Subject: Underwater hull cleaning crawler

We are a small firm that builds subsea tools to order, usually one machine for one contractor. Several customers now send divers to strip marine growth from platform legs and hulls. We want to offer them a tethered crawler that clings to the steel, drives over it and cleans it with high-pressure water. We expect to sell five a year.

It has to work on 48-inch (1,219 mm) and 60-inch (1,524 mm) legs, both round and along them, and on flat plating. It works from the splash zone down to 80 m, sealed to IP68. We need at least 15 m² cleaned an hour and 120 mm/s in transit. The pilot needs a lit live picture to find the way.

These things are fixed:
- Tether: 16 mm, 300 V DC, 600 W, with Ethernet, RS-485 and a stop loop.
- Water: 200 bar, at most 40 L/min, through a 22 mm hose ending in an M22 × 1.5 nut.
- Launch cradle: 1,000 × 700 × 800 mm inside, with lines and hoses off.
- Davit: 75 kg in air.

Current pulls up to 200 N on tether or hose. The crawler must stay put if power fails, in air as well as in water. It wears two safety lines, and a fall can put 3,000 N into either one. It will hit brackets and old anodes, and a knock must not break the cleaning head. A dead light or the power electronics must come off on deck without opening other sealed parts.

Build cost should stay under €40,000, with hardly any tooling. We have lathes, mills, a welding bay and printers. Sheet cutting, castings, mouldings, grinding, coatings and circuit boards come from firms nearby.

# The design

**What a wet leg asks for**

I take 65 kg for the load cases, although I estimate 60. In air on a vertical leg, weight and a full pull on one line come to 638 + 200 = 838 N. The jet pushes the machine off the steel as well. A 2 mm throat at 200 bar gives 2 × 20 MPa × 3.14 mm² = 126 N in theory, and about 100 N after losses.

**Holding on without power**

Thrusters would make roughly 100 N from 600 W, and nothing in air. Electromagnets let go when the supply fails. Permanent magnets need no supply, so each of two wheel modules carries five N52M arcs in a one-sided array. The field turns towards the steel, which lets the mild steel yoke be only 6 mm thick. I estimate 1,450 to 1,550 N a module on flat steel and 1,350 N at least when circling a 1,219 leg.

The magnets don't touch. Their stainless can has a radius of 83 against the wheel's 90, which leaves 7 mm on flat plate and about 5 along a 1,219 leg. With 1,350 N a module and the jet running, the treads need a friction of 838 / (2,700 − 100) = 0.32.

**Four wheels on a round surface**

A rigid four-wheel frame fails on a leg. With the axles 510 apart and the wheel middles 132 apart, driving at 45° round a 1,219 leg leaves one wheel about 58 mm off the steel. So the front module rolls freely about an axis along the travel. It needs about 25° there and has 35° each way. A 40 mm stainless pin turns in two acetal bushes, 80 apart. They run wet and need no seal.

The rear module steers, up to stops at 32°. Only this module keeps the frame from tipping sideways. Its tread edge stands 89 from the middle, so on flat steel it holds 1,450 N × 0.089 m = 129 N·m. That is why the treads are flat and hard, 85 Shore A. A crowned tread would bring the tipping line inward.

**Torque at wheels and steering**

Climbing in air takes 838 N × 0.09 m = 75 N·m. Each module has one drive on a common axle for both wheels, rated at 40 N·m and 92 at peak, so two give 80 continuously. Rolling and seal drag, not worked out yet, must fit into the 5 N·m left, or the drives must grow. A 0.5 N·m frameless motor and a 160 to 1 strain wave set fit a case 96 across. At 96°/s the 180 mm wheels make 150 mm/s. Spring-applied brakes hold 0.5 × 160 = 80 N·m an axle when the supply fails. With no differential the treads scrub in a curve, which I accept for the narrow module.

The drive rides on its axle, and a torque arm with a rubber bush stops it from turning. A rigid mount would force a third bearing into line with the two in the axle block.

Turning the rear module on the spot drags both treads. At a friction of 0.6 this takes (1,550 + 319) N × 0.6 × 0.066 m = 74 N·m. The steering drive, with a larger 160 to 1 set, is rated at 78, and at 218 for short turns.

**One jet, swung across the lane**

A fixed row covering 115 mm with jets 16 wide needs eight nozzles. On the same water each throat would be 0.7 mm, which clogs. One 2 mm throat passes about 30 L/min; 2.5 mm would need about 47, more than the pump has. The single nozzle therefore swings about an axis along the travel.

The lance sits midway between the axles, where a 1,219 leg rises 48 mm into the gap. It stands 50 inboard of the sweep axis, so the mouth comes nearest in mid-stroke. Six holes in the arm and 16 mm of slide in the clamp set its reach by hand. At a reach of 78 it cleans a lane of 115 on that leg, and at 130 a lane of 141 on flat plate, with at most 30 mm of free jet.

The jet's 100 N at 50 mm offset loads the sweep with 5 N·m. The drive is rated at 35, far more than needed, but it shares motor, gear case and motor case with the wheel drives. At five machines a year, that saves a second set of parts.

A knock along the travel folds the lance back on a sprung pivot. It slips at 6 to 11 N·m, or 56 to 102 N at the mouth, 108 mm away. Across the travel the driver limits the sweep to 12 N·m.

**Dry rooms, light and picture**

Electronics sit in four milled aluminium pods with face O-rings. The widest lid spans 117 mm between seals. At 8 bar its 12 mm plate sees about 0.65 × 0.8 × 117² / 12² = 49 MPa. Shaft seals are rated at 10 bar.

A camera on a mast would need its own pressure housing and a cable up there. Instead the camera looks up through the control pod's window at a polished panel, 704 above the steel. Eight lamps under an open ring point outward and down. Each plugs onto a potted socket and comes off with six screws. The power pod has two mounting screws of its own and slides out sideways, still closed.

**Materials and processes for five a year**

Moulds and dies can't be paid back here, so the tyres' simple mould is the only forming tool to be made. Plates are laser cut, then drilled in jigs. Round cases are turned, with their bearing seats in one chucking where possible. Pods and axle blocks are milled. The frame is anodised aluminium, mostly 6061-T6: the deck weighs about 2.1 kg and would weigh 6.3 in stainless. Output shafts, roll pin and lance are 316. Motors, reducers, bearings, seals, magnets and connectors are bought.

**Lines, hoses and cables**

Tether and hose are clamped at 125 and 172 above the steel, near the roll axis at 155, where a pull along the steel hardly tips the frame. Beyond its clamp the hose rises in a slack bight, so no pull reaches the mast. Cables cross the joints in wide loops. The large pod connectors have four lock threads, M18, M19, M20 and M22, so no plug fits another kind's socket. The stop loop cuts the drivers' gate supply and closes the brakes. Each safety line has a swivel eye rated at 500 kg, on a plate that a corner block ties to the module's beam.

**Putting it together**

Drives and pods are closed and leak-tested first. The deck then takes steering, sweep, bearers, control pod, lamp ring and mast. The rear module hangs on the steering hub, and the front one slides in on its pin. The magnets go on near the end, because they grab every tool.

**Check against the request**

- Legs and plating: met by geometry, with the reach reset on deck for each. At a reach of 78 the nozzle's edge passes the 1,219 leg by only 5 mm.
- 15 m²/h: missed by sum. At 50 mm/s a 115 lane gives 20.7; at a reach of 70 the lane is 82 and gives only 14.8. But the sweep takes 0.65 s there and back at 180°/s, so a jet 16 wide leaves gaps above 25 mm/s, or 10 m²/h. The sweep must become over half as fast again, by a lower ratio; then to be tested.
- 120 mm/s: met, 150.
- 80 m and IP68: 10 bar seals against 8 bar; to be pressure-tested.
- Supply and hose: met for 300 V, 200 bar, about 30 L/min, M22 × 1.5. The 600 W aren't shown: both 48 V rails at full load take 576, too much with the converter's losses, so the controller must cap the drives.
- Cradle: met, about 920 × 620 × 740 at the worst steering and lance positions, with cables and carabiners. The wider rear module must keep within the 80 mm left across.
- 75 kg: met by estimate, 60 to 65; to be weighed. The wider rear module must fit into the 10 kg left.
- Staying put: missed in air when circling, and when driving level across upright plating. With the jet side up, weight, jet and a full hose pull tip it with an estimated 122 N·m against 115. With the jet side down and the water off, a hose pull straight off the steel is worse: about 92 N·m from the weight and 200 N × 0.168 m = 34 from the hose make 126, against 113. On flat steel the rear module takes 0.43 of that pull too, which leaves 129 − 200 N × 0.43 × 0.089 m = 121, also too little. Before any machine is released, the rear wheels must stand further apart than drawn, with longer magnets between them and a stronger steering drive, so that the module holds those 126 N·m with a clear margin, also on flat steel, where it now has 121. In trials until then it must run in both places jet side down, with taut safety lines carrying its weight. The model doesn't have these changes yet: it still shows the narrow rear module, with the shorter magnets and the weaker steering drive. Tread friction is to be tested.
- 3,000 N in a line: to be proof-loaded.
- Knocks: the lance yields; to be tested. Across the travel, the geared-up inertia of the sweep's rotor must be worked out first.
- Picture: met for finding the way, with flat steel in view up to 270 past the guard, but deck and ring hide the spot where the jet lands.
- Exchange on deck: met, though one corner lamp needs the power pod out first. A wheel driver's pod comes off together with its end plate. Fuses are changed on the bench.
- €40,000: not costed, which must be done before any offer. Shared drive parts, cut plate and the single mould serve it.

One more limit: there is no scraper. The machine starts on bare steel and runs on the lane it has just cleaned, since growth above 5 mm can wedge under the magnets. The front drive also leads over the uncleaned lane, 33 above flat steel. Customers have yet to say how thick their growth is and where a bare start exists; failing that, a scraper must be added.

design.py (build123d, millimetres) builds the pieces and their assembly, and ends with product, the parts list, where each made piece names the folder of its shop programs. Its other words: bodies: what moves as one, the first standing still; joins: how the copies of a body hold; joints: a tree, each at 0 in the pose drawn; stops: copies that meet at the end of a range; couples: gears, screws, belts and cables; rolls: how it runs on the floor; cables: drawn only; order: each copy with the way it comes from, and how far; show: about six seconds of the product at work; along: threaded on before the wire is fixed; carries: the load of its use; yearly: how many are made in a year; spec: the ratings, loads, sizes and flows of such a product; drives: what moves each axis; tools: tool points with their payload; unit: two parts of one bought reducer or screw; tolerances: datums, sizes and fits that matter, by piece. Part 1 of 5:

FILE: design.py
"""Magnetic crawler that cleans hulls and jacket legs under water with a cavitating jet.

Two wheel modules stand in line. The rear one steers, the front one rolls freely, so that all four
wheels sit on a tube. x is the way it drives, -y the side of the jet, z = 0 the steel.
"""
from math import asin, atan2, cos, degrees, hypot, radians, sin, sqrt, tan
from types import SimpleNamespace as Sizes

from build123d import *


# ---- Fits and standard parts
FIT = 0.04  # play of a spigot or slip fit, off the shaft
LOOSE_FIT = 0.16  # play of a spigot in a milled seat
PRESS, LIGHT_PRESS = 0.012, 0.006  # ground journals: m5 from 25 mm, k5 below. Outer rings slide in H7 seats.
RUBBER_PRESS = 0.2  # oversize of a shaft seal's rubber case, DIN 3760
LEAD = 0.5  # lead-in chamfer
EDGE_BREAK = 0.3  # milled on the cut edges of plates that are too large to tumble
RAMP, RAMP_LONG = 0.8, 2.2  # 20 degree lead-in for O-rings and seal lips
NIP = 0.15  # by so much a flange stands off its seat, so that its screws squeeze a bearing's ring
PITCH = {3: 0.5, 4: 0.7, 5: 0.8, 6: 1, 8: 1.25, 10: 1.5, 12: 1.75}
CLEAR = {3: 3.4, 4: 4.5, 5: 5.5, 6: 6.6, 8: 9, 10: 11}
HEAD = {3: 5.5, 4: 7, 5: 8.5, 6: 10, 8: 13, 10: 16}  # ISO 4762
SOCKET = {3: 2.5, 4: 3, 5: 4, 6: 5, 8: 6, 10: 8}
SUNK_HEAD, SUNK_SOCKET = 2.24, {3: 2, 4: 2.5, 6: 4}  # ISO 10642; the head is a multiple of the thread
G_QUARTER, G_PITCH = 13.16, 1.337  # ISO 228 G1/4
G_SEAL = Sizes(d=13.74, od=20.57, thick=2.03)  # bonded seal G1/4
WASHER_8 = Sizes(d=8.4, od=24, thick=2)  # ISO 7093
DOWEL = Sizes(d=5, long=16, sunk=7, pcd=40, angles=(90, 270))  # ISO 2338
DOWEL_ZONE = 0.02  # position of each reamed pin hole
DIAMOND = Sizes(d=4.99, land=1.8, angle=60)  # the second pin of each pair is relieved along the line to the first
SEAL_GROOVE = Sizes(cord=2, wide=2.7, deep=1.6)  # radial O-ring
POD_GROOVE = Sizes(cord=3.53, wide=4.7, deep=2.7)  # face O-ring
BEARING_686 = Sizes(d=6, od=13, wide=5)
BEARING_6901 = Sizes(d=12, od=24, wide=6)
BEARING_6907 = Sizes(d=35, od=55, wide=10)
OUTPUT_BEARING = Sizes(d=30, od=55, wide=10, pitch=41.5)  # crossed rollers in one-piece rings; bears a moment of 170 N m
ROLLER_BEARING = Sizes(d=50, od=80, wide=13, pitch=64.3)
SEAL_30 = Sizes(d=30, land=29.8, od=47, wide=6, lips=1)  # its land is smaller than the bearing seat behind it
SEAL_32 = Sizes(d=32, land=32, od=45, wide=7, lips=1)
SEAL_58 = Sizes(d=58, land=58, od=72, wide=8, lips=2)
CLIP_9 = Sizes(groove=8.6, slot=1.1, thick=1, lug=3.3, back=1.7, hole=1.2, gap=2.2)  # DIN 471
CLIP_12 = Sizes(groove=11.5, slot=1.1, thick=1, lug=3.3, back=1.8, hole=1.7, gap=2.8)
CLIP_14 = Sizes(groove=13.4, slot=1.1, thick=1, lug=3.5, back=2.1, hole=1.7, gap=3.3)
CLIP_30 = Sizes(groove=28.6, slot=1.6, thick=1.5, lug=5, back=3.5, hole=2, gap=4.2)
CLIP_24 = Sizes(groove=25.2, slot=1.3, thick=1.2, lug=4.4, back=2.6, hole=2, gap=4)  # DIN 472
KEY_2 = Sizes(wide=2, high=2, long=8, sunk=1.2)  # DIN 6885 A
KEY_3 = Sizes(wide=3, high=3, long=10, sunk=1.8)
KEY_5 = Sizes(wide=5, high=5, long=16, sunk=3)
KEY_8 = Sizes(wide=8, high=7, long=20, sunk=4, hub=3.3)
BIG_PORT = Sizes(thread=16, pitch=1.5, long=12, hex=24, hex_high=8, lock=20, lock_end=20)
# Thread of the locking sleeve on each kind of pod connector. No plug goes on another kind's socket.
POD_LOCKS = {"Tether": 22, "Pod": BIG_PORT.lock, "Motor": 19, "Bus": 18}
SMALL_PORT = Sizes(thread=12, pitch=1.5, long=10, hex=17, hex_high=5, lock=14, lock_end=13)
PLUG = Sizes(d=25, start=9, end=40, boot_d=22, tail_d=17, boot_end=85)
ELBOW_PLUG = Sizes(d=18, start=6, outlet_z=28, top=36, tail_d=13, reach=30)
TEST_PORT = Sizes(thread=10, pitch=1, long=8, collar=14, high=3, washer=1.5)  # DIN 908 M10x1

# ---- Axes
WHEEL_D, WHEEL_WIDE, WHEEL_INNER = 180, 52, 40
AXLE_Z = WHEEL_D / 2
REAR_X, FRONT_X = -190, 320
STEER_POSE, STEER_LIMIT = -10, 32  # the controller keeps 2 degrees off the stops of steering and sweep
ROLL_Z, ROLL_LIMIT = 155, 35
SWEEP_X, SWEEP_Y, SWEEP_Z = 163, -168, 152  # the axis lies along the travel, so that the jet swings across it
JET_TILT, TILT_RANGE = 70, (-18, 72)  # outward from the plumb line: as drawn, and at the stops

# ---- Drives. z = 0 is the seat of the circular spline, the output points to -z, the port to +x.
GEAR_20 = Sizes(od=70, wide=7.5, pcd=62, screw=3, low=-21.3, pitch=50.8, boss=32, boss_top=-17, bore=16, boss_pcd=24,
                hub=20.9, top=12.2, shaft=9, key=KEY_3, key_hub=1.4, clip=CLIP_9, clamp=2)  # strain wave set
GEAR_32 = Sizes(od=110, wide=14, pcd=100, screw=5, low=-23.8, pitch=81.28, boss=52, boss_top=-17, bore=26, boss_pcd=40,
                hub=31.4, top=20.2, shaft=14, key=KEY_5, key_hub=2.3, clip=CLIP_14, clamp=3)  # strain wave set
SPLINE_SCREWS, CUP_SCREWS = 12, 8
SHIM = 0.15  # diamond-coated friction shim under each cup, which trebles the grip of its screws
MOTOR_60 = Sizes(od=60, stack=10, long=19, gap_d=43, bore=33, rim=1.8, slots=18, poles=20)  # frameless
MOTOR_70 = Sizes(od=70, stack=10, long=20, gap_d=51, bore=40, rim=2, slots=18, poles=20)  # frameless
AIR_GAP, ROTOR_OVERHANG = 0.6, 2
# The rotor's upper bearing takes the wave generator's thrust both ways: a shoulder and a circlip hold each of its rings.
BEARING_LIP, LIP_BORE, CLIP_MARGIN = 1.5, 21, 1.1
WAVE = Sizes(d=10.2, od=12.8, thick=0.15, waves=3, room=0.8, pressed=0.2)  # under the floating pilot bearing, against play
SMALL = Sizes(gear=GEAR_20, motor=MOTOR_60, d=96, spigot=76, split=18, cap_z=36, stack_z=16, wall_z=33, top=43,
              tie_pcd=86, wire_r=26, wire_d=5, port_z=50, test_angle=180, header_r=28.5)  # wheel and sweep drives
LARGE = Sizes(gear=GEAR_32, motor=MOTOR_70, d=134, spigot=110, split=27, cap_z=31, stack_z=21.5, wall_z=39, top=49,
              tie_pcd=122, wire_r=29.5, wire_d=8, port_z=52, test_angle=120, header_r=33)  # steering drive
SPIGOT_LONG, TIES, TIE_START, SPOT_DEEP = 7, 6, 30, 1.5
PILOT_TOP = -17.3  # end of the output shaft inside the cup
NOSE_D, NOSE_END, SHOULDER_Z, SHOULDER_PCD, SHOULDER_SCREWS = 64, -60, -18, 82, 6  # the shoulder carries torque arm or hanger
CUP_ROOM_D, CUP_ROOM_END = 56.2, -22.5
OUTPUT_TOP, COLLAR_D = -29, 36  # upper face of the output bearing
OUTPUT_LOW = OUTPUT_TOP - OUTPUT_BEARING.wide
# A ring nut clamps the output bearing's outer ring on its shoulder, so that the cup can't tilt in the circular spline.
RING_NUT = Sizes(thread=56, pitch=0.75, core=55.2, high=6, bore=43, nose_d=54.6, nose=1.5, pin_d=3, pin_pcd=49, relief=(-28, -29.5))  # DIN 13-4
CAP_FLANGE_D = 114
WHEEL_CAP = Sizes(ceiling=80, flange_z=78, top=86)
SWEEP_CAP = Sizes(ceiling=58, top=63)
STEER_CAP = Sizes(ceiling=59, top=64)
TIE_SUNK = 5.5
BRAKE = Sizes(d=46, long=27, pcd=40, flange=2, disc=4, plate=2.5, hub=13, hub_long=8, bore=8)
BRAKE_START = 60  # angle of the first of its three screws
ENCODER = Sizes(flange=3, d=32, high=8, magnet_d=8, magnet_high=2.5, stand=1.5, room=14)
HEADER = Sizes(size=(9, 20, 8), angle=75)  # plug between a drive's leads and the pigtail of its socket
SWEEP_END, SWEEP_PCD, SWEEP_PILOT, ARM_SCREW_ANGLES = -64, 20, 9, (45, 135, 225, 315)
STEER_NECK_D, STEER_NECK_END, STEER_ROOM_D = 110, -46, 84
# The case's collar is wider than the circular spline: it joins the neck to the foot, and centres the drive in the deck.
STEER_COLLAR, STEER_FOOT = Sizes(d=118, long=7), Sizes(d=138, high=15, pcd=128)
ROLLER_TOP = -27.8
ROLLER_LOW = ROLLER_TOP - ROLLER_BEARING.wide
SEAL_PLATE_END, SEAL_PLATE_PCD = -52, 94
HUB_END, HUB_PCD, HUB_PILOT, HUB_SCREW_SUNK = -54, 34, 16, 6.5
HUB_NECK_D = 49  # under the seal's sleeve
STEER_SCREW_ANGLES = (15, 75, 135, 225, 285, 345)
STEER_PEG, STEER_STOP = (28, 84), Sizes(thick=20, wide=124, low=200, foot=22, arch=18, screw_y=(-50, 0, 50))

# ---- Wheel module, about the middle of its axle's footprint
DRIVE_Y = -123
AXLE_D, AXLE_END, AXLE_WASHER = 25, 61.5, Sizes(d=11, od=44, thick=5)  # one screw clamps both hubs and the sleeve between them
HUB_Y, HUB_LONG, HUB_D = WHEEL_INNER, 22, 48
RIM_D, RIM_BORE, WEB, WEB_D = 168, 158, 6, 154
TYRE_EDGE = 3  # the tread is flat and hard, 85 Shore A: the module tips only about its outer edge, and sinks 0.5 under the magnets
BLOCK_WIDE, BLOCK_R, BLOCK_HEAD, BLOCK_HEAD_Z, BLOCK_SCREW_X = 56, 43, 144, 127, 59
BLOCK_WINDOW, BLOCK_WINDOW_Z = (92, 34), 158
AXLE_CAP_D, AXLE_CAP_THICK, AXLE_CAP_SPIGOT, AXLE_CAP_PCD = 80, 8, 4, 68
SPACER_LONG = BLOCK_WIDE - 2 * (AXLE_CAP_SPIGOT + BEARING_6907.wide)
# A wheel drive rides on its axle. Only a rubber bush on a pin keeps it from turning, so that nothing cramps the bearings.
TORQUE_ARM = Sizes(thick=10, reach=75, eye_d=36, bush_d=20, bush_bore=9.7, access_d=22)
TORQUE_PIN = Sizes(d=10, long=30, thread=12, pitch=1.25, relief=2, flange_d=18, flange=2, hex=13, head=8)  # screwed home in its lug
TORQUE_LUG = Sizes(thick=20, high=36, gap=1, screw_x=28.5)
# Five magnets a module form a one-sided (Halbach) array that pulls 1,450 to 1,550 N across a gap of 7 mm.
# Tangential magnets turn their north ends to a north magnet beside them and their south ends to a south one, so the middle one points against the outer two.
MAGNETS = ("Cross magnet", "South magnet", "Counter magnet", "North magnet", "Cross magnet")  # anticlockwise
MAGNET_GRADE = "N52M, HcJ at least 1114 kA/m"  # bears its neighbours' reverse field off the steel, up to 70 C
YOKE_R, MAGNET_R, MAGNET_ARC, MAGNET_WIDE, MAGNET_MARK = 49, 82, 26, 72, 1.5
YOKE_WIDE = MAGNET_WIDE + 1  # leaves room for resin at both ends of the magnets
MAGNET_SCREW = Sizes(pitch=40, sunk=3.5)  # two for each magnet: its neighbours push a pole magnet outward with 1,400 N
MAGNET_SPAN = len(MAGNETS) * MAGNET_ARC / 2  # each side of the plumb line
MAGNET_ANGLES = [270 - MAGNET_SPAN + (k + 0.5) * MAGNET_ARC for k in range(len(MAGNETS))]
EAR_ANGLE, EAR_END, EAR_R, EAR_SCREW_Y = 78, 88, 48.5, 14
CAN_SHEET, CAN_PLAY, CAN_FLAT = 0.8, 0.2, 1.5
CHEEK_THICK, CHEEK_BORE_R, CHEEK_SCREW_R, CHEEK_SCREW_ANGLES = 2, 39, 46, (-54, -18, 18, 54)
BEAM_Z, BEAM_THICK, BEAM_WIDE, BEAM_NEAR, BEAM_FAR, BEAM_WAIST = 186, 12, 80, -196, 138, 40
BEAM_TOP = BEAM_Z + BEAM_THICK
BEAM_RELIEF = 2  # the beam's edge stands back from the block's face, on which alone the roll pin's flange bears
BLOCK_DOWELS = ((-40, 0), (40, 0))  # between axle block and beam
BEAM_WINDOW_Y, BEAM_WINDOW_LONG, BEAM_WINDOW_WIDE = -100, 64, 34
TIE = Sizes(wide=4.8, thick=1.2, head=(5, 8, 7), y=(66, -82), cable=10, hole=7.5)  # cable ties on the rear beam
PLATE_THICK, SADDLE_PLAY, SADDLE_Z = 12, 1.5, 124  # the side plate guards the drive, and doesn't touch it
GUSSET_X, GUSSET_THICK, GUSSET_END, GUSSET_LOW = 27, 12, -128, 141
GUSSET_SCREW_Y, GUSSET_SCREW_Z = (-170, -145), (149, 162)
FAR_SCREW_X, FAR_R = (-28, 0, 28), 48
CORNER = Sizes(deep=32, high=44, beam_pitch=(60, 16), plate_pitch=(28, 20))  # block between beam and far plate
EYE_X, EYE_Z, EYE_ARM_END = 101, 119, 120
# The rope eye swivels on its own screw and turns into the pull, so it bears its 500 kg in every direction.
EYE = Sizes(thread=12, long=18, collar=30, collar_high=7, outer=52, inner=30, middle=30, neck=14, seat=8, head=17, head_high=7, socket=8, play=0.2)
HOOK = Sizes(long=112, wire=10, wide=58, eye=15, hinge=13, nose=68, sleeve_d=15, sleeve=28, lean=14, pull=24)
ROPE_D, KNOT_D, KNOT_TURNS = 10, 34, 4
KNOT_TAIL = ((10, 34), (16, 70), (29, 100))  # the rope's free end, beside and along the knot
WRAP = Sizes(wall=1.5, play=0, pitch=20, band=17)
HUB_GUARD_D, HUB_GUARD_LONG, HUB_GUARD_WALL = 96, 31, 3
NECK_D, NECK_BORE, NECK_PCD, NECK_LONG = 90, 67, 78, 77
DRIVER_POD_Z = 132
GUARD = Sizes(x=102, wide=232, low=92, back=48, thick=5, radius=6, window=(84, 42), window_r=12, window_y=51, window_z=160,
              slot=(22, 56), slot_r=8, slot_x=68, slot_y=74, screw_x=60, screw_y=(-30, -14, 14, 30))

# ---- Frame
RAIL, RAIL_Y, RAIL_BACK, RAIL_FRONT = 30, 116, -276, -15  # slot 8 profile
RAIL_SLOT = Sizes(mouth=8.2, lip=2.2, wide=16.5, side=5.2, deep=9, floor=8.9, core=6.8)
DECK_Z, DECK_THICK, DECK_BACK, DECK_FRONT, DECK_SPINE, DECK_WING = 242, 10, -256, 169, 98, 152
DECK_TOP = DECK_Z + DECK_THICK
DECK_WINGS = ((-145, -95), (-55, DECK_FRONT))
DECK_RAIL_X = (-135, -105, -35)
DECK_WINDOWS = ((-45, 0, 70, 130), (35, 0, 60, 90), (92, -88, 40, 56), (92, 88, 40, 56))  # middle and size
BEARER_X, BEARER_THICK, BEARER_WIDE, BEARER_R, BEARER_SCREW_Y = (70, 150), 20, 92, 33, (-32, 0, 32)
BEARER_DOWEL_Y = (-16, 16)  # they line up the two bushes and set the pin's end play
BUSH_OD, BUSH_FLANGE_D, BUSH_FLANGE, BUSH_LOCK_D = 46, 54, 3, 5.2
BUSH_PRESS, BUSH_PLAY, END_PLAY = 0.1, 0.3, 0.5  # the play allows for the press fit and for swelling
PIN_D, PIN_BODY_D, PIN_BORE, PIN_FLANGE_D, PIN_FLANGE, PIN_PILOT, PIN_TAIL_PCD = 40, 45, 22, 74, 10, 30, 31
PIN_SCREWS = (42, 42)  # across and up
PIN_FACE = FRONT_X - BLOCK_HEAD / 2
PIN_SHOULDER = BEARER_X[1] + BEARER_THICK + BUSH_FLANGE
PIN_TAIL, PIN_PILOT_LONG = BEARER_X[0] - BUSH_FLANGE - END_PLAY, 2
STOP = Sizes(thick=8, wide=16, long=52, peg_r=42, sleeve_d=16, sleeve_long=12)
PEG_ANGLE = ROLL_LIMIT + degrees(asin((STOP.wide + STOP.sleeve_d) / 2 / STOP.peg_r))
ANODE, ANODE_PITCH, ANODE_SUNK, ANODE_X, ANODE_Y = (70, 28, 16), 40, 4, 128, (-42, 42)
POD_ANODE_X = 40  # each wheel module has an anode of its own, on the floor of its pod
TETHER_D, HOSE_D = 16, 22
# Tether and hose are both anchored at about the height of the roll axis, where their pull hardly tips the frame.
TETHER_CLAMP = Sizes(d=TETHER_D, x=85, z=125, long=42, wide=30, high=33, plate=3, pitch=26)  # DIN 3015-1 group 2
HOSE_CLAMP = Sizes(d=HOSE_D, x=102, z=172, long=50, wide=30, high=36, plate=3, pitch=33)  # DIN 3015-1 group 3
TETHER_POST = Sizes(x=93, y=150, thick=12, top=56, screw_x=(-18, 0, 18))

# ---- Pods. z = 0 is the sealing face, the lid lies below it.
LID_THICK = 12
POD = Sizes(long=190, wide=90, corner=20, high=56, wall=6, floor=15, rim=12, rim_thick=10, rim_corner=26,
            pad_wide=66, pad_end=106, pad_top=48, port_y=17, port_z=28, seal_in=2, edge=3)
POD_SCREWS = ([(x, y) for y in (-51, 51) for x in (-70, -35, 0, 35, 70)]
              + [(x, y) for x in (-95, 95) for y in (-45, 45)] + [(-101, 0), (101, 0)])
POD_BOARD_X = 43
POWER_POD_Z = 260
# The power pod has two screws of its own. With them out it comes forward, drops under the lamps and slides out at the far side, still closed.
POD_MOUNTS, POD_WAY_OUT = ((-17.5, -51), (17.5, -51)), (6, 12, 300)
CONTROL = Sizes(x=-96, z=334, long=276, wide=142, corner=20, high=69, wall=17, ceiling=12, seal_in=12.5, edge=3,
                pad_wide=36, pad_out=6, pad_top=51, port_z=34, side_ports=(-66, -9), end_ports=(-34, 0, 34))
CONTROL_SCREWS = ([(36 * k, y) for y in (-66, 66) for k in range(-3, 4)]
                  + [(x, y) for x in (-133, 133) for y in (-40, 0, 40)])
CONTROL_FEET = [(x, y) for x in (-36, 108) for y in (-66, 66)]
CONTROL_BOARD_X, LID_PORT = (-84, -16, 52), (102, 25)
DEPTH_SENSOR = Sizes(hex=14, high=6, nose_d=11, nose=14, long=12)
FOOT_D = 14
WINDOW = Sizes(x=96, clear=22, glass_d=32, glass=5, seal=25, bezel_d=46, bezel_bore=26, bezel=2, pcd=39)
CAMERA = Sizes(flange=40, thick=2, pitch=32, body=24, deep=24, lens_d=16, lens=6)
BOARD = Sizes(long=80, wide=60, thick=1.6, pitch=(70, 50), spacer=5)
PLUG_HIGH = 9  # Micro-Fit 3.0 header
DRIVER_PLUGS = Sizes(supply=(32, -11), motor=(32, 9))
POWER_PLUGS = Sizes(tether=(32, -12.5), out=(32, 9), converter=(-32, 10), dump=(6, -23))
CONTROLLER_PLUGS = Sizes(supply=(32, 8), rear=(-32, 10), front=(8, 23), steering=(-18, -23), sweep=(-2, -23), camera=(-8.5, 23), lamps=(22, 23),
                         depth=(-22, 23))
EARTH, EARTH_LUG = (0, -34.5), Sizes(d=6, thick=0.8, long=15, barrel=3.6, washer=0.5)
FUSE = Sizes(at=(-20, -24), base=(44, 11, 3), body=(26, 11, 12), pitch=35)
DUMP = Sizes(at=(-52, 22), base=(38, 25, 3), body=(22, 25, 10), pitch=30)  # braking resistor
TUB_EARTH = (22, 0)
CONVERTER = Sizes(base=3, body=(61, 58, 13))  # half brick

# ---- Lamp ring
RING_X, RING_Y, RING_SLANT, RING_CUT, RING_CORNER, RING_BAND = 300, 162, 30, 246, 45, 44
RING_Z, RING_THICK, RING_COVER = 338, 10, 2
RING_TOP = RING_Z + RING_THICK + RING_COVER
CHANNEL_WIDE, CHANNEL_DEEP, FEED_X = 18, 5, 85
MAIN_Z, SPLICE = RING_THICK - CHANNEL_DEEP / 2, (-2, 20)  # the lamps' ring main, and its splice from each lamp's middle
RING_ROW, LAMP_PITCH = RING_BAND / 2 - 6, 17  # screw rows each side of the band's middle
RING_SIDE_X, RING_END_Y, CORNER_LAMP_X = (63, 123, 180), (48, 87), 236
GLAND = Sizes(thread=12, pitch=1.5, long=5, hex=15, high=19, cable=6)
POST_D, POST_X = 16, RING_SIDE_X[1]  # each post stands under a screw of the inner row, outside the resin
LAMP = Sizes(long=60, wide=40, low=20, tilt=30, d=36, sunk=8, high=11, wire=9)
# Each lamp plugs onto a socket that is potted in the ring, and comes off with its six screws.
LAMP_SOCKET = Sizes(thread=10, pitch=1, long=5, hex=13, hex_high=3, pin_d=7, pin_end=10)
LAMP_PLUG = Sizes(d=16, sunk=13, long=9.5)

# ---- Mast
STRUT_WIDE, STRUT_THICK, STRUT_FOOT, STRUT_HEAD, STRUT_SCREW = 30, 8, (42, 125), (104, 150), 7
MIRROR, MIRROR_Z = (420, 322, 4), 704
HOSE_CLIP = Sizes(high=65, wide=15, wall=2.8, leg=1.5, pitch=40, long=52)
STRUT_RUN = hypot(STRUT_HEAD[0] - STRUT_FOOT[0], STRUT_HEAD[1] - STRUT_FOOT[1])

# ---- Jet. s is measured up the lance from the nozzle's mouth.
# The lance stands inboard of the sweep axis, so that the mouth comes nearest to the steel in the middle of its working stroke
# As drawn it is set for circling a leg 1,219 across, whose crown rises 48 between the axles, and stands 21 to 30 off it from 5 to 48 degrees.
# The arm's holes and the lance's travel in its clamp give any reach from 68 to 164: 130 for a flat hull, 150 for climbing that leg.
JET_REACH, JET_OFFSET = 70, 50  # of the mouth from the sweep axis, along the lance and across it
NOZZLE = Sizes(d=30, nose_d=24, nose=16, long=42, flats=27, flats_long=22, throat=2, throat_long=4, chamber=16, corner=0.8, inlet=11.8)
LANCE_D, LANCE_BORE, LANCE_LONG, LANCE_THREAD = 20, 6, 40, 16
LANCE_LAND = Sizes(d=13.5, long=1.8)  # centres each bonded seal, which would drop into the thread's relief
LANCE_RELIEF = Sizes(d=G_QUARTER - 2, wide=2.5)
LANCE_RELIEF_END = LANCE_LAND.long + LANCE_RELIEF.wide  # from the shoulder
LANCE_LOW = NOZZLE.long + G_SEAL.thick
LANCE_TOP = LANCE_LOW + LANCE_LONG
SWIVEL_LOW = LANCE_TOP + G_SEAL.thick
# The clamp hangs on a sprung pivot across the travel. It slips at 6 to 11 N m, so a knock of 100 N at the nozzle folds the lance back.
# Across the travel the sweep gives way: its driver limits the torque to 12 N m.
LANCE_CLAMP = Sizes(s=46, long=24, wide=30, under=20, ear=(12, 25), pivot=108, end=12)
PIVOT = Sizes(d=10, long=16, head=16, head_high=7, socket=5, thread=8, thread_long=13)  # ISO 7379
PIVOT_WASHER = Sizes(d=10.5, od=20, thick=2)  # ISO 7089
DISC_SPRING = Sizes(d=10.2, od=20, thick=1.25, free=1.75, fitted=1.4)  # two in series press with 2,300 N
ARM = Sizes(thick=15, hub_d=40, row_z=-32, row_wide=22, holes=6, pitch=16, tail=78, sunk=6)
HANGER = Sizes(thick=15, top=(-150, -84), screw_y=(-143, -126, -109, -92), peg_r=70, ear_d=24)
STOP_POST_D, STOP_POST_LONG = 20, 27
SWIVEL = Sizes(d=22, long=33, outlet=22, bore=8, nut=27, nut_start=16, nut_long=16, tube_d=13, bend=16, ferrule_d=26, ferrule=38)


# ==== Sketches and hole features

UP, DOWN = (Align.CENTER, Align.CENTER, Align.MIN), (Align.CENTER, Align.CENTER, Align.MAX)


def polar(r, angle):
    return r * cos(radians(angle)), r * sin(radians(angle))


def facing(origin, z_dir, x_dir=None):
    return Plane(origin, x_dir=x_dir, z_dir=z_dir).location


def on_circle(pcd, angles, z=0, flip=False):
    """Places round a bolt circle; angles is a list, or the number of even steps."""
    if isinstance(angles, int):
        angles = [360 * k / angles for k in range(angles)]
    return [Location((*polar(pcd / 2, a), z), (180 if flip else 0, 0, 0)) for a in angles]


def at_level(points, z, flip=False):
    return [Location((x, y, z), (180 if flip else 0, 0, 0)) for x, y in points]


def grid(x_pitch, y_pitch, x=0):
    return [(x + i * x_pitch / 2, j * y_pitch / 2) for i in (-1, 1) for j in (-1, 1)]


def half_section(*corners):
    """Half of a turned section from its corners (diameter, z) or (diameter, z, chamfer)."""
    points = [Vector(c[0] / 2, c[1]) for c in corners]
    outline = []
    for k, corner in enumerate(corners):
        here = points[k]
        if len(corner) == 2:
            outline.append(here)
        else:
            outline += [here + (other - here).normalized() * corner[2] for other in (points[k - 1], points[(k + 1) % len(points)])]
    with BuildSketch(Plane.XZ) as section:
        Polygon(*outline, align=None)
    return section.sketch


def groove(d, root_d, start, end):
    """The four corners of a groove, for half_section."""
    return (d, start), (root_d, start), (root_d, end), (d, end)


def rounded(*corners):
    """A flat outline from its corners (x, y) or (x, y, radius)."""
    with BuildSketch() as outline:
        Polygon(*[c[:2] for c in corners], align=None)
        for c in corners:
            if len(c) == 3:
                fillet(outline.vertices().sort_by_distance((c[0], c[1], 0))[0], c[2])
    face = outline.sketch.face()
    return face if face.normal_at().Z > 0 else -face


def sector(inner, outer, start, end):
    """Part of a ring, between two angles."""
    with BuildSketch() as band:
        Circle(outer)
        Circle(inner, mode=Mode.SUBTRACT)
        Polygon((0, 0), *[polar(2 * outer, start + (end - start) * k / 3) for k in range(4)], align=None, mode=Mode.INTERSECT)
    return band.sketch


def drill_point(d, depth):
    return (d, -depth), (0, -depth - d / 2 / tan(radians(59)))


class Cavity(BasePartObject):
    """A round hole that runs down from each location; its wall is a list of (diameter, z)."""

    def __init__(self, *wall):
        corners = [(0, 0), *wall] + ([(0, wall[-1][1])] if wall[-1][0] else [])
        section = Face(Wire.make_polygon([(d / 2, 0, z) for d, z in corners]))
        super().__init__(Solid.revolve(section, 360, Axis.Z), mode=Mode.SUBTRACT)


class PlainHole(Cavity):
    def __init__(self, d, depth):
        super().__init__((d, 0), (d, -depth))


class TappedHole(Cavity):
    """Blind, for a screw that goes `grip` deep: tapped 1.5 pitches further, drilled 2 more."""

    def __init__(self, thread, grip):
        pitch = PITCH[thread]
        core, tapped = round(thread - pitch + 0.01, 1), round(grip + 1.5 * pitch + 0.04, 1)
        super().__init__((thread, 0), (thread, -tapped), (core, -tapped), *drill_point(core, tapped + 2 * pitch))


class DowelHole(Cavity):
    """Blind, reamed `deep`."""

    def __init__(self, deep=DOWEL.sunk):
        core = DOWEL.d - 0.2
        super().__init__((DOWEL.d, 0), (DOWEL.d, -deep), (core, -deep), *drill_point(core, deep + 0.5))


class BoredScrewHole(Cavity):
    def __init__(self, thread, sunk, depth):
        seat = HEAD[thread] + 1
        super().__init__((seat, 0), (seat, -sunk), (CLEAR[thread], -sunk), (CLEAR[thread], -depth))


class SunkScrewHole(Cavity):
    def __init__(self, thread, depth):
        mouth = SUNK_HEAD * thread
        super().__init__((mouth, 0), (CLEAR[thread], -(mouth - CLEAR[thread]) / 2), (CLEAR[thread], -depth))


def key_seat(shaft_d, key, z):
    """Floor of a keyway on the +x side of a shaft."""
    return facing((shaft_d / 2 - key.sunk, 0, z), (1, 0, 0), (0, 0, 1))


def keyway(shaft_d, key, z):
    with BuildSketch(Plane(key_seat(shaft_d, key, z))) as slot:
        SlotOverall(key.long, key.wide)
    return slot.sketch


# ==== Bought parts

def make_cap_screw(thread, long):
    head = HEAD[thread]
    with BuildPart() as screw:
        revolve(half_section((0, -long), (thread, -long, 0.12 * thread), (thread, 0), (head, 0), (head, thread, 0.1 * thread), (0, thread)), Axis.Z)
        with BuildSketch(Plane.XY.offset(thread)):
            RegularPolygon(SOCKET[thread] / 2, 6, major_radius=False)
        extrude(amount=-0.55 * thread, mode=Mode.SUBTRACT)
    return screw.part


def make_sunk_screw(thread, long):
    head = SUNK_HEAD * thread
    with BuildPart() as screw:
        revolve(half_section((0, -long), (thread, -long, 0.1 * thread), (thread, (thread - head) / 2), (head, 0), (0, 0)), Axis.Z)
        with BuildSketch():
            RegularPolygon(SUNK_SOCKET[thread] / 2, 6, major_radius=False)
        extrude(amount=-0.45 * thread, mode=Mode.SUBTRACT)
    return screw.part


def make_set_screw(thread, long):
    with BuildPart() as screw:
        revolve(half_section((0, -long), (thread, -long, 0.6), (thread, 0), (0, 0)), Axis.Z)
        with BuildSketch():
            RegularPolygon(thread / 4, 6, major_radius=False)
        extrude(amount=-thread / 2, mode=Mode.SUBTRACT)
    return screw.part


def make_thin_nut():
    with BuildPart() as nut:
        with BuildSketch():
            RegularPolygon(18 / 2, 6, major_radius=False)  # ISO 4035 M12
            Circle(EYE.thread / 2, mode=Mode.SUBTRACT)
        extrude(amount=6)
    return nut.part


def make_sleeve(d, od, long):
    with BuildPart() as sleeve:
        Cylinder(od / 2, long, align=UP)
        Hole(d / 2)
    return sleeve.part


def make_washer(washer):
    return make_sleeve(washer.d, washer.od, washer.thick)


def make_dowel(nominal, long):
    d = nominal + 0.01  # m6
    with BuildPart() as pin:
        revolve(half_section((0, 0), (d, 0, LEAD), (d, long, LEAD), (0, long)), Axis.Z)
    return pin.part


def make_diamond_pin():
    """Its round shank, m6, is pressed in. Its head, g6, bears on two lands at +y and -y, and leaves room along x."""
    shank, slope = DOWEL.d + 0.01, tan(radians(DIAMOND.angle / 2))
    tip = sqrt(DIAMOND.d**2 - DIAMOND.land**2) / 2 + DIAMOND.land / 2 / slope
    with BuildPart() as pin:
        revolve(half_section((0, 0), (shank, 0, LEAD), (shank, DOWEL.sunk), (DIAMOND.d, DOWEL.sunk), (DIAMOND.d, DOWEL.long, LEAD), (0, DOWEL.long)), Axis.Z)
        with BuildSketch(Plane.XY.offset(DOWEL.sunk)):
            Circle(DOWEL.d)
            Polygon((tip * slope, 0), (0, tip), (-tip * slope, 0), (0, -tip), align=None, mode=Mode.SUBTRACT)
        extrude(amount=DOWEL.long - DOWEL.sunk, mode=Mode.SUBTRACT)
    return pin.part


def make_wave_washer():
    rise, steps = WAVE.room + WAVE.pressed - WAVE.thick, 12
    corners = ((WAVE.d / 2, 0), (WAVE.od / 2, 0), (WAVE.od / 2, WAVE.thick), (WAVE.d / 2, WAVE.thick))
    faces = []
    for wave in range(WAVE.waves):
        rims = [Edge.make_spline([Vector(*polar(r, 360 / WAVE.waves * (wave + k / steps)), z + rise * sin(radians(180 * k / steps)) ** 2) for k in range(steps + 1)],
                                 parameters=[float(k) for k in range(steps + 1)]) for r, z in corners]
        faces += [Face.make_surface_from_curves(rims[k - 1], rims[k]) for k in range(4)]
    with BuildPart() as washer:
        add(Solid(Shell(faces)), clean=False)
    return washer.part


def race_d(bearing):
    return getattr(bearing, "pitch", bearing.d + 0.32 * (bearing.od - bearing.d))


def make_inner_ring(bearing):
    with BuildPart() as ring:
        revolve(half_section((bearing.d, 0, 0.3), (race_d(bearing), 0), (race_d(bearing), bearing.wide), (bearing.d, bearing.wide, 0.3)), Axis.Z)
    return ring.part


def make_outer_ring(bearing):
    inner = race_d(bearing) + 0.1
    with BuildPart() as ring:
        revolve(half_section((inner, 0), (bearing.od, 0, 0.3), (bearing.od, bearing.wide, 0.3), (inner, bearing.wide)), Axis.Z)
    return ring.part


def make_shaft_seal(seal):
    """The open side, with the spring, is at +z."""
    case = [(0.93, 0), (1, 0.1), (1, 0.9), (0.93, 1), (0.76, 1), (0.72, 0.28)]
    heel = [(0.2, 0.42), (0, 0.22), (0.22, 0)] if seal.lips == 2 else [(0.2, 0.28), (0.22, 0)]
    lip = [(0.3, 0.28), (0.3, 0.95), (0.23, 0.95), (0, 0.72), *heel]
    with BuildPart() as ring:
        revolve(half_section(*[(seal.land + a * (seal.od + RUBBER_PRESS - seal.land), b * seal.wide) for a, b in case],
                             *[(seal.land + 2 * a * seal.wide, b * seal.wide) for a, b in lip]), Axis.Z)
    return ring.part


def make_o_ring(bore, cord):
    with BuildPart() as ring:
        Torus((bore + cord) / 2, cord / 2)
    return ring.part


def make_fitted_ring(bore, cord, root):
    """Stretched from its bore onto the root of its groove, which thins the cord."""
    return make_o_ring(root, cord * sqrt((bore + cord) / (root + cord)))


def make_pod_seal(pod):
    """An O-ring as it lies in the pod's groove."""
    long, wide, corner = seal_line(pod)
    with BuildPart() as ring:
        with BuildSketch(mode=Mode.PRIVATE) as line:
            RectangleRounded(long, wide, corner)
        with BuildSketch(Plane.XZ):
            with Locations((long / 2, 0)):
                Circle(POD_GROOVE.cord / 2)
        sweep(path=line.sketch.wire())
    return ring.part


def make_shaft_clip(clip):
    inner, lug_wide = clip.groove / 2, 2 * clip.hole
    across = (clip.gap + lug_wide) / 2
    with BuildPart() as ring:
        with BuildSketch():
            with Locations((0, 0.2 * clip.back)):
                Circle(inner + 0.8 * clip.back)
            with Locations((-across, -0.6 * inner), (across, -0.6 * inner)):
                Rectangle(lug_wide, inner + clip.lug, align=(Align.CENTER, Align.MAX))
            Circle(inner + clip.lug, mode=Mode.INTERSECT)
            Circle(inner, mode=Mode.SUBTRACT)
            Rectangle(clip.gap, inner + 2 * clip.lug, align=(Align.CENTER, Align.MAX), mode=Mode.SUBTRACT)
            down = sqrt((inner + clip.lug - clip.hole) ** 2 - across**2)
            with Locations((-across, -down), (across, -down)):
                Circle(clip.hole / 2, mode=Mode.SUBTRACT)
        extrude(amount=clip.thick)
    return ring.part


def make_bore_clip(clip):
    outer = clip.groove / 2
    across = clip.gap / 2 + clip.hole
    down = sqrt((outer - clip.lug + clip.hole) ** 2 - across**2)
    with BuildPart() as ring:
        with BuildSketch():
            Circle(outer)
            with Locations((0, -0.2 * clip.back)):
                Circle(outer - 0.8 * clip.back, mode=Mode.SUBTRACT)
            with Locations((-across, -down), (across, -down)):
                Circle(clip.hole)
                Circle(clip.hole / 2, mode=Mode.SUBTRACT)
            Rectangle(clip.gap + 0.2, 2 * outer, align=(Align.CENTER, Align.MAX), mode=Mode.SUBTRACT)
        extrude(amount=clip.thick)
    return ring.part


def make_key(key):
    with BuildPart() as bar:
        with BuildSketch():
            SlotOverall(key.long, key.wide)
        extrude(amount=key.high)
    return bar.part


def make_circular_spline(gear):
    edge = 0.01 * gear.od
    with BuildPart() as ring:
        revolve(half_section((1.002 * gear.pitch, 0), (gear.od, 0, edge), (gear.od, gear.wide, edge), (1.002 * gear.pitch, gear.wide)), Axis.Z)
        with PolarLocations(gear.pcd / 2, SPLINE_SCREWS):
            Hole(gear.screw / 2 + 0.25)
    return ring.part


def make_flexspline(gear):
    d, t, low = 0.993 * gear.pitch, 0.012 * gear.pitch, gear.low
    with BuildPart() as cup:
        revolve(half_section((gear.bore, low, 0.3), (gear.boss, low), (gear.boss, low + t / 2), (d - 8 * t, low + t / 2), (d - t, low + 4 * t),
                             (d - t, -t), (d, 0), (d, gear.wide), (d - 3 * t, gear.wide), (d - 3 * t, low + 4.5 * t), (d - 9 * t, low + 1.5 * t),
                             (gear.boss, low + 1.5 * t), (gear.boss, gear.boss_top), (gear.bore, gear.boss_top)), Axis.Z)
        with PolarLocations(gear.boss_pcd / 2, CUP_SCREWS):
            Hole(gear.screw / 2 + 0.25)
    return cup.part


def make_wave_generator(gear):
    d, face = 0.95 * gear.pitch, gear.wide - 0.3
    with BuildPart() as plug:
        revolve(half_section((gear.shaft, 0), (d, 0), (d, face), (0.88 * gear.pitch, face), (0.88 * gear.pitch, face - 2), (0.76 * gear.pitch, face - 2),
                             (0.76 * gear.pitch, face), (gear.hub, face), (gear.hub, gear.top), (gear.shaft, gear.top, 0.3)), Axis.Z)
        Box(gear.shaft / 2 + gear.key_hub, gear.key.wide, gear.top, align=(Align.MIN, Align.CENTER, Align.MIN), mode=Mode.SUBTRACT)
    return plug.part


def make_bolt_ring(gear, thick):
    """A flat ring with the holes of a cup's boss."""
    with BuildPart() as ring:
        with BuildSketch():
            Circle(gear.boss / 2 - 0.5)
            Circle(gear.bore / 2 + 0.2, mode=Mode.SUBTRACT)
            with PolarLocations(gear.boss_pcd / 2, CUP_SCREWS):
                Circle(CLEAR[gear.screw] / 2, mode=Mode.SUBTRACT)
        extrude(amount=thick)
    return ring.part


def make_stator(motor):
    with BuildPart() as stack:
        with BuildSketch():
            Circle(motor.od / 2)
            Circle(motor.gap_d / 2, mode=Mode.SUBTRACT)
            with PolarLocations(motor.gap_d / 2, motor.slots):
                Rectangle(2.4, 1.2, mode=Mode.SUBTRACT)
        extrude(amount=motor.stack)
    return stack.part


def make_windings(motor):
    """Both end windings, with the board of the Hall sensors on the upper one."""
    tall, outer, inner = (motor.long - motor.stack) / 2, motor.od - 2 * motor.rim, motor.gap_d + 2.6
    top = motor.stack + tall
    with BuildPart() as windings:
        revolve(half_section((inner, -tall, 1.3), (outer, -tall, 1.3), (outer, 0), (inner, 0)), Axis.Z)
        revolve(half_section((inner, motor.stack), (outer, motor.stack), (outer, top, 1.3), (inner, top, 1.3)), Axis.Z)
        with BuildSketch(Plane.XY.offset(top)):
            add(sector(motor.gap_d / 2 + 0.6, outer / 2 - 0.6, -80, 80))
        extrude(amount=1.2)
    return windings.part


def make_rotor(motor):
    outer = motor.gap_d / 2 - AIR_GAP
    with BuildPart() as rotor:
        with BuildSketch(Plane.XY.offset(-ROTOR_OVERHANG)):
            Circle(outer)
            Circle(motor.bore / 2, mode=Mode.SUBTRACT)
            with PolarLocations(outer, motor.poles):
                Rectangle(4, 0.5, mode=Mode.SUBTRACT)
        extrude(amount=motor.stack + 2 * ROTOR_OVERHANG)
    return rotor.part


def brake_screws(z=0):
    return on_circle(BRAKE.pcd, [BRAKE_START + 120 * k for k in range(3)], z)


def make_brake_body():
    """Friction flange, armature plate and coil, on three sleeves."""
    hole, plate_z = BRAKE.hub + 1, BRAKE.flange + BRAKE.disc
    with BuildPart() as body:
        revolve(half_section((hole, 0), (BRAKE.d, 0), (BRAKE.d, BRAKE.flange), (hole, BRAKE.flange)), Axis.Z)
        revolve(half_section((hole, plate_z), (BRAKE.d - 1, plate_z), (BRAKE.d - 1, plate_z + BRAKE.plate), (BRAKE.d, plate_z + BRAKE.plate),
                             (BRAKE.d, BRAKE.long, LEAD), (hole, BRAKE.long)), Axis.Z)
        with Locations(brake_screws(BRAKE.flange)):
            Cylinder(2.4, BRAKE.disc, align=UP)
        with Locations(brake_screws()):
            Hole(1.6)
    return body.part


def make_brake_disc():
    low, d = BRAKE.flange, BRAKE.pcd - 7
    with BuildPart() as disc:
        revolve(half_section((BRAKE.bore, low), (d, low), (d, low + BRAKE.disc), (BRAKE.hub, low + BRAKE.disc),
                             (BRAKE.hub, low + BRAKE.hub_long), (BRAKE.bore, low + BRAKE.hub_long)), Axis.Z)
        Box(BRAKE.bore / 2 + 1, KEY_2.wide, BRAKE.long, align=(Align.MIN, Align.CENTER, Align.MIN), mode=Mode.SUBTRACT)
    return disc.part


def make_encoder():
    room, ceiling = ENCODER.room, ENCODER.stand + ENCODER.magnet_high + 1
    with BuildPart() as encoder:
        revolve(half_section((room, 0), (BRAKE.d, 0), (BRAKE.d, ENCODER.flange), (ENCODER.d, ENCODER.flange),
                             (ENCODER.d, ENCODER.high, LEAD), (0, ENCODER.high), (0, ceiling), (room, ceiling)), Axis.Z)
        with Locations(brake_screws()):
            Hole(1.6)
    return encoder.part


def make_disc(d, thick):
    with BuildPart() as disc:
        revolve(half_section((0, 0), (d, 0, 0.2), (d, thick, 0.2), (0, thick)), Axis.Z)
    return disc.part


def make_socket(port, lock):
    """Bulkhead connector. Its face seal bears on the wall at z = 0."""
    with BuildPart() as socket:
        revolve(half_section((0, -port.long), (port.thread, -port.long, 1), (port.thread, 0), (lock, 0),
                             (lock, port.lock_end, 1), (0, port.lock_end)), Axis.Z)
        with BuildSketch():
            RegularPolygon(port.hex / 2, 6, major_radius=False)
        extrude(amount=port.hex_high)
    return socket.part


def make_plug(lock):
    with BuildPart() as plug:
        revolve(half_section((lock, PLUG.start), (PLUG.d, PLUG.start, 1), *groove(PLUG.d, PLUG.d - 1, 16, 19), *groove(PLUG.d, PLUG.d - 2, 30, 32),
                             (PLUG.d, PLUG.end, 1), (0, PLUG.end), (0, BIG_PORT.lock_end), (lock, BIG_PORT.lock_end)), Axis.Z)
    return plug.part


def make_boot():
    with BuildPart() as boot:
        revolve(half_section((0, PLUG.end), (PLUG.boot_d, PLUG.end), (PLUG.boot_d, PLUG.end + 18), (PLUG.tail_d, PLUG.boot_end), (0, PLUG.boot_end)), Axis.Z)
    return boot.part


def make_elbow_plug():
    plug = ELBOW_PLUG
    with BuildPart() as elbow:
        revolve(half_section((SMALL_PORT.lock, plug.start), (plug.d, plug.start, LEAD), (plug.d, 19), (plug.d - 2, 20), (plug.d - 2, plug.top, 1),
                             (0, plug.top), (0, SMALL_PORT.lock_end), (SMALL_PORT.lock, SMALL_PORT.lock_end)), Axis.Z)
        with Locations(facing((0, 0, plug.outlet_z), (1, 0, 0))):
            Cylinder(plug.tail_d / 2, plug.reach, align=UP)
    return elbow.part

def make_test_plug():
    port = TEST_PORT
    with BuildPart() as plug:
        revolve(half_section((0, -port.long), (port.thread, -port.long, 0.7), (port.thread, 0), (port.collar, 0), (port.collar, port.high, LEAD), (0, port.high)), Axis.Z)
        with BuildSketch(Plane.XY.offset(port.high)):
            RegularPolygon(2.5, 6, major_radius=False)
        extrude(amount=-5, mode=Mode.SUBTRACT)
    return plug.part


def make_depth_sensor():
    sensor, thread = DEPTH_SENSOR, TEST_PORT.thread
    with BuildPart() as body:
        revolve(half_section((0, -sensor.long), (thread, -sensor.long, 0.7), (thread, 0), (sensor.nose_d, 0), (sensor.nose_d, sensor.nose, 1),
                             (4, sensor.nose), (4, sensor.nose - 3), (0, sensor.nose - 3)), Axis.Z)
        with BuildSketch():
            RegularPolygon(sensor.hex / 2, 6, major_radius=False)
        extrude(amount=sensor.high)
    return body.part


def make_slot_nut():
    with BuildPart() as nut:
        with BuildSketch(Plane.YZ):
            Polygon((-6.75, 0), (-6.75, -4), (-4.35, -6.4), (4.35, -6.4), (6.75, -4), (6.75, 0), (3.9, 0), (3.9, 1.2), (-3.9, 1.2), (-3.9, 0), align=None)
        extrude(amount=11, both=True)
        Hole(3)
    return nut.part


def make_eye_bolt():
    wire = (EYE.outer - EYE.inner) / 2
    with BuildPart() as ring:
        revolve(half_section((0, 0), (EYE.collar, 0, 1), (EYE.collar, EYE.collar_high), (EYE.head + 5, EYE.seat + 5), (0, EYE.seat + 5)), Axis.Z)
        with Locations(Location((0, 0, EYE.middle), (90, 0, 0))):
            Torus((EYE.outer - wire) / 2, wire / 2)
        with Locations((0, 0, EYE.seat)):
            Cylinder(EYE.head / 2 + 0.5, EYE.middle - EYE.seat, align=UP, mode=Mode.SUBTRACT)
            PlainHole(EYE.neck + EYE.play, EYE.seat)
    return ring.part


def make_eye_screw():
    """Captive in its ring. Its shoulder bears on the plate and leaves the ring free."""
    under = EYE.seat + EYE.play
    with BuildPart() as bolt:
        revolve(half_section((0, -EYE.long), (EYE.thread, -EYE.long, 1), (EYE.thread, 0), (EYE.neck, 0), (EYE.neck, under), (EYE.head, under),
                             (EYE.head, under + EYE.head_high, 1), (0, under + EYE.head_high)), Axis.Z)
        with BuildSketch(Plane.XY.offset(under + EYE.head_high)):
            RegularPolygon(EYE.socket / 2, 6, major_radius=False)
        extrude(amount=-5, mode=Mode.SUBTRACT)
    return bolt.part


HOOK_GATE_X = (HOOK.eye + HOOK.wire) / 2


def make_carabiner():
    """Pear-shaped. The eye bears at the origin and the rope pulls to +z."""
    small, big = HOOK_GATE_X, (HOOK.wide - HOOK.wire) / 2
    low, high = HOOK.eye / 2, HOOK.long - 1.5 * HOOK.wire - big
    turn = 180 + 2 * degrees(atan2(big - small, high - low))
    with BuildPart() as hook:
        with BuildLine(Plane.XZ):
            Line((small, HOOK.nose), (small, high))
            top = CenterArc((small - big, high), big, 0, turn)
            end = CenterArc((0, low), small, turn, 360 - turn)
            Line(top @ 1, end @ 0)
            Line(end @ 1, (small, HOOK.hinge))
        with BuildSketch(Plane((small, 0, HOOK.nose))):
            Circle(HOOK.wire / 2)
        sweep()
    return hook.part


def make_carabiner_gate():
    start = HOOK.nose - HOOK.sleeve
    with BuildPart() as gate:
        revolve(half_section((0, HOOK.hinge), (HOOK.wire, HOOK.hinge), (HOOK.wire, start),
                             (HOOK.sleeve_d, start, 1.5), (HOOK.sleeve_d, HOOK.nose, 1.5), (0, HOOK.nose)), Axis.Z)
    return gate.part


def make_knot():
    """The turns of a barrel knot round its rope."""
    with BuildPart() as knot:
        with BuildSketch(Plane.XZ):
            Rectangle(KNOT_D / 2 - ROPE_D / 2, KNOT_TURNS * (ROPE_D - 1), align=(Align.MIN, Align.MIN))
            with Locations([((KNOT_D - ROPE_D) / 2 - abs(k - 1.5) * 2, ROPE_D / 2 - 0.5 + k * (ROPE_D - 1)) for k in range(KNOT_TURNS)]):
                Circle(ROPE_D / 2)
            Rectangle(ROPE_D, 20 * ROPE_D, mode=Mode.SUBTRACT)
        revolve(axis=Axis.Z)
    return knot.part


def make_spiral_wrap(course, cable_d):
    """A plastic band wound round a cable that follows `course`."""
    inner, steps = cable_d / 2 + WRAP.play, 12
    count = int((course.length - WRAP.band) / WRAP.pitch) * steps
    corners = ((inner, 0), (inner + WRAP.wall, 0), (inner + WRAP.wall, WRAP.band), (inner, WRAP.band))
    lines, side = [[] for _ in corners], Vector(0, 0, 1)
    for k in range(count + 1):
        along = k * WRAP.pitch / steps
        way = course % ((along + WRAP.band / 2) / course.length)
        side = (side - way * side.dot(way)).normalized()
        out = side.rotate(Axis((0, 0, 0), way), 360 * k / steps)
        for line, (r, ahead) in zip(lines, corners):
            line.append(course @ ((along + ahead) / course.length) + out * r)
    faces = []
    for start in range(0, count, steps):
        rims = [Edge.make_spline(line[start:start + steps + 1], parameters=[float(k) for k in range(steps + 1)]) for line in lines]
        faces += [Face.make_surface_from_curves(rims[k - 1], rims[k]) for k in range(4)]
    faces += [Face.make_surface_from_curves(Edge.make_line(lines[0][k], lines[1][k]), Edge.make_line(lines[3][k], lines[2][k])) for k in (0, -1)]
    with BuildPart() as wrap:
        add(Solid(Shell(faces)), clean=False)
    return wrap.part


def magnet_screws(r, angle=0):
    return [facing((*polar(r, angle), side * MAGNET_SCREW.pitch / 2), (*polar(1, angle), 0)) for side in (-1, 1)]


def make_magnet(north=0):
    """`north` is the end of the arc, 1 or -1, that has the north pole. A chamfer marks it."""
    with BuildPart() as magnet:
        with BuildSketch() as arc:
            add(sector(YOKE_R, MAGNET_R, -MAGNET_ARC / 2, MAGNET_ARC / 2))
            if north:
                chamfer(arc.vertices().sort_by_distance((*polar(YOKE_R, north * MAGNET_ARC / 2), 0))[0], MAGNET_MARK)
        extrude(amount=MAGNET_WIDE / 2, both=True)
        with Locations(magnet_screws(MAGNET_R)):
            BoredScrewHole(3, MAGNET_SCREW.sunk, MAGNET_R - YOKE_R + 1)
    return magnet.part


def make_header():
    """Both halves, mated."""
    wide, long, high = HEADER.size
    with BuildPart() as header:
        Box(wide, long / 2, high, align=(Align.CENTER, Align.MAX, Align.MIN))
        Box(wide - 2, long / 2, high - 2, align=(Align.CENTER, Align.MIN, Align.MIN))
        Box(3, long / 3, high, align=(Align.CENTER, Align.MIN, Align.MIN))
    return header.part


def make_anode():
    with BuildPart() as anode:
        with BuildSketch():
            RectangleRounded(ANODE[0], ANODE[1], 8)
        extrude(amount=ANODE[2], taper=8)
        with Locations((-ANODE_PITCH / 2, 0, ANODE[2]), (ANODE_PITCH / 2, 0, ANODE[2])):
            BoredScrewHole(6, ANODE_SUNK, ANODE[2])
    return anode.part


def make_camera():
    """Its flange bears at z = 0 and it looks up."""
    with BuildPart() as camera:
        Box(CAMERA.flange, CAMERA.flange, CAMERA.thick, align=DOWN)
        Box(CAMERA.body, CAMERA.body, CAMERA.deep, align=DOWN)
        Cylinder(CAMERA.lens_d / 2, CAMERA.lens, align=UP)
        with GridLocations(CAMERA.pitch, CAMERA.pitch, 2, 2):
            Hole(CLEAR[3] / 2)
    return camera.part


def make_converter():
    with BuildPart() as converter:
        Box(BOARD.long, BOARD.wide, CONVERTER.base, align=UP)
        with Locations((0, 0, CONVERTER.base)):
            Box(*CONVERTER.body, align=UP)
        with GridLocations(*BOARD.pitch, 2, 2):
            Hole(CLEAR[3] / 2)
    return converter.part


def make_footed(part):
    """The fuse holder with its fuse under the cover, or the braking resistor."""
    with BuildPart() as holder:
        Box(*part.base, align=UP)
        Box(*part.body, align=UP)
        with GridLocations(part.pitch, 0, 2, 1):
            Hole(CLEAR[3] / 2)
    return holder.part


def make_pipe_clamp(c):
    """Two ribbed halves under a cover plate; tether or hose runs along x."""
    with BuildPart() as clamp:
        with BuildSketch():
            RectangleRounded(c.wide, c.long, 3)
        extrude(amount=c.high)
        with Locations((0, 0, c.high)):
            Box(c.wide, c.long - 2, c.plate, align=UP)
        with Locations(facing((0, 0, c.high / 2), (1, 0, 0))):
            Hole(c.d / 2)
        with GridLocations(0, c.pitch, 1, 2):
            Hole(CLEAR[6] / 2)
    return clamp.part


def make_hose_clip():
    """A lined saddle. It presses the hose, which runs along y, onto the face at z = 0."""
    c, middle = HOSE_CLIP, HOSE_D / 2
    with BuildPart() as clip:
        with BuildSketch(Plane.XZ):
            Rectangle(c.long, c.leg, align=(Align.CENTER, Align.MIN))
            for r, mode in ((middle + c.wall, Mode.ADD), (middle, Mode.SUBTRACT)):
                add(rounded((-r, 0), (r, 0), (r, middle + r, r - 0.1), (-r, middle + r, r - 0.1)), mode=mode)
        extrude(amount=c.wide / 2, both=True)
        with GridLocations(c.pitch, 0, 2, 1):
            Hole(CLEAR[5] / 2)
    return clip.part


def make_cable_tie():
    """Drawn round the beam's side bar and the cable that lies on its edge, at x = 0."""
    bar, r = (BEAM_WIDE - BEAM_WINDOW_WIDE) / 2, TIE.cable / 2
    peak = BEAM_THICK + bar * tan(2 * atan2(r, bar - r))
    bundle = rounded((0, 0), (bar, 0), (bar, BEAM_THICK), (0, peak, r))
    with BuildPart() as tie:
        with BuildSketch(Plane.XZ):
            add(bundle)
            offset(amount=TIE.thick)
            add(bundle, mode=Mode.SUBTRACT)
        extrude(amount=TIE.wide / 2, both=True)
        with Locations((0, 0, BEAM_THICK / 2)):
            Box(*TIE.head, align=(Align.MAX, Align.CENTER, Align.CENTER))
    return tie.part


def make_earth_lug():
    lug = EARTH_LUG
    with BuildPart() as terminal:
        Cylinder(lug.d / 2, lug.thick, align=UP)
        Box(lug.long / 2, lug.barrel, lug.thick, align=(Align.MIN, Align.CENTER, Align.MIN))
        with Locations(facing((lug.long / 3, 0, lug.barrel / 2), (1, 0, 0))):
            Cylinder(lug.barrel / 2 - 0.1, lug.long * 2 / 3, align=UP)
        Hole(1.6)
    return terminal.part


def make_gland():
    """It bears on the wall at z = 0 and grips the cable in its dome."""
    g = GLAND
    with BuildPart() as gland:
        revolve(half_section((g.cable, -g.long), (g.thread, -g.long, 0.5), (g.thread, 0), (g.hex - 1, 0), (g.hex - 1, g.high, 2.5), (g.cable, g.high)), Axis.Z)
        for z, high in ((0, 3), (7, 6)):
            with BuildSketch(Plane.XY.offset(z)):
                RegularPolygon(g.hex / 2, 6, major_radius=False)
                Circle(g.cable / 2, mode=Mode.SUBTRACT)
            extrude(amount=high)
    return gland.part


def make_lamp():
    with BuildPart() as lamp:
        revolve(half_section((0, 0), (LAMP.d - 0.2, 0, LEAD), (LAMP.d - 0.2, LAMP.high - 2),
                             (LAMP.d - 6, LAMP.high - 2), (LAMP.d - 12, LAMP.high), (0, LAMP.high)), Axis.Z)
    return lamp.part


def make_lamp_socket():
    """Its face seal bears under the ring at z = 0. The pin has two contact bands."""
    s = LAMP_SOCKET
    with BuildPart() as socket:
        revolve(half_section((0, -s.pin_end), (s.pin_d, -s.pin_end, 1), (s.pin_d, 0), (s.thread, 0), (s.thread, s.long, LEAD), (0, s.long)), Axis.Z)
        with BuildSketch():
            RegularPolygon(s.hex / 2, 6, major_radius=False)
        extrude(amount=-s.hex_high)
    return socket.part


def make_lamp_plug():
    """A rubber cup that seals on the socket's pin."""
    p, d, bore, floor = LAMP_PLUG, LAMP_PLUG.d - 0.1, LAMP_SOCKET.pin_d, LAMP_PLUG.sunk - LAMP_SOCKET.pin_end - LEAD
    with BuildPart() as plug:
        revolve(half_section((0, 0), (d, 0, LEAD), (d, p.long), (bore, p.long, 1), (bore, floor), (0, floor)), Axis.Z)
    return plug.part


SWIVEL_BEND = SWIVEL.nut_start + SWIVEL.nut_long
SWIVEL_TAIL = facing((SWIVEL_BEND + SWIVEL.bend, SWIVEL.bend + SWIVEL.ferrule, SWIVEL.outlet), (0, 1, 0))  # where the hose leaves its ferrule


def make_swivel():
    """Swivel elbow with the hose's M22 x 1.5 nut along +x, and its bent tail and ferrule along +y."""
    s, outlet = SWIVEL, Plane((0, 0, SWIVEL.outlet), x_dir=(0, 1, 0), z_dir=(1, 0, 0))
    with BuildPart() as swivel:
        revolve(half_section((0, 0), (s.d, 0, 1), (s.d, s.long, 2), (0, s.long)), Axis.Z)
        with BuildSketch(outlet):
            Circle(8)
        extrude(amount=s.nut_start)
        with BuildSketch(outlet.offset(s.nut_start)):
            RegularPolygon(s.nut / 2, 6, major_radius=False)
        extrude(amount=s.nut_long)
        with BuildSketch(outlet.offset(SWIVEL_BEND)):
            Circle(s.tube_d / 2)
            Circle(s.bore / 2, mode=Mode.SUBTRACT)
        revolve(axis=Axis((SWIVEL_BEND, s.bend, 0), (0, 0, 1)), revolution_arc=90)
        with BuildSketch(Plane(SWIVEL_TAIL)):
            Circle(s.ferrule_d / 2)
            Circle(s.bore / 2, mode=Mode.SUBTRACT)
        extrude(amount=-s.ferrule)
        Cylinder(G_QUARTER / 2, LANCE_THREAD, align=UP, mode=Mode.SUBTRACT)
        Cylinder(s.bore / 2 + 0.5, s.outlet + 6, align=UP, mode=Mode.SUBTRACT)
        with BuildSketch(outlet):
            Circle(s.bore / 2)
        extrude(amount=SWIVEL_BEND, mode=Mode.SUBTRACT)
    return swivel.part


def make_shoulder_screw():
    """Its shoulder seats at z = 0."""
    p, d, top = PIVOT, PIVOT.d - FIT, PIVOT.long + PIVOT.head_high
    with BuildPart() as bolt:
        revolve(half_section((0, -p.thread_long), (p.thread, -p.thread_long, 1), (p.thread, 0), (d, 0), (d, p.long), (p.head, p.long), (p.head, top, 0.8), (0, top)), Axis.Z)
        with BuildSketch(Plane.XY.offset(top)):
            RegularPolygon(p.socket / 2, 6, major_radius=False)
        extrude(amount=-4, mode=Mode.SUBTRACT)
    return bolt.part


def make_disc_spring():
    """As fitted; its outer edge bears at z = 0."""
    s, rise = DISC_SPRING, DISC_SPRING.fitted - DISC_SPRING.thick
    with BuildPart() as spring:
        revolve(half_section((s.d, rise), (s.od, 0), (s.od, s.thick), (s.d, s.fitted)), Axis.Z)
    return spring.part


# ==== Drives

def tie_places(drive, z):
    return on_circle(drive.tie_pcd, [TIE_START + 360 / TIES * k for k in range(TIES)], z)


def port_place(drive):
    """The spot face of a drive's connector."""
    return facing((drive.d / 2 - SPOT_DEEP, 0, drive.port_z), (1, 0, 0), (0, 1, 0))


def test_port_place(drive):
    return Rot(0, 0, drive.test_angle) * port_place(drive)


def mouth(d, z, way):
    """The corners of a bore's lead-in, from the face inward; `way` is the side on which the bore lies."""
    return (d + 2 * RAMP, z), (d, z + way * RAMP_LONG)


def shoulder_screws(under=0):
    return on_circle(SHOULDER_PCD, SHOULDER_SCREWS, SHOULDER_Z - under, flip=True)


def make_gear_case():
    gear, nut, seat, seal_top, clip_room = GEAR_20, RING_NUT, OUTPUT_BEARING.od, NOSE_END + 2 * SEAL_30.wide, OUTPUT_LOW - 3
    with BuildPart() as case:
        revolve(half_section(
            (SEAL_30.od, NOSE_END, LEAD), (NOSE_D - LOOSE_FIT, NOSE_END, 1), (NOSE_D - LOOSE_FIT, SHOULDER_Z), (SMALL.d, SHOULDER_Z, LEAD),
            (SMALL.d, SMALL.split, LEAD), *mouth(SMALL.spigot, SMALL.split, -1), (SMALL.spigot, 6), (gear.od, 6, LEAD), (gear.od, 0),
            (CUP_ROOM_D, 0), (CUP_ROOM_D, CUP_ROOM_END), (nut.thread, CUP_ROOM_END), (nut.thread, nut.relief[0]),
            (CUP_ROOM_D, nut.relief[0]), (CUP_ROOM_D, nut.relief[1]), (seat, nut.relief[1]), (seat, OUTPUT_LOW), (seat - 8, OUTPUT_LOW),
            (seat - 8, clip_room), (SEAL_30.od - 5, clip_room), (SEAL_30.od - 5, seal_top), (SEAL_30.od, seal_top)), Axis.Z)
        with PolarLocations(gear.pcd / 2, SPLINE_SCREWS):
            TappedHole(gear.screw, 8.5)
        with Locations(tie_places(SMALL, SMALL.split)):
            TappedHole(5, 12.5)
        with Locations(shoulder_screws()):
            TappedHole(5, 10)
    return case.part
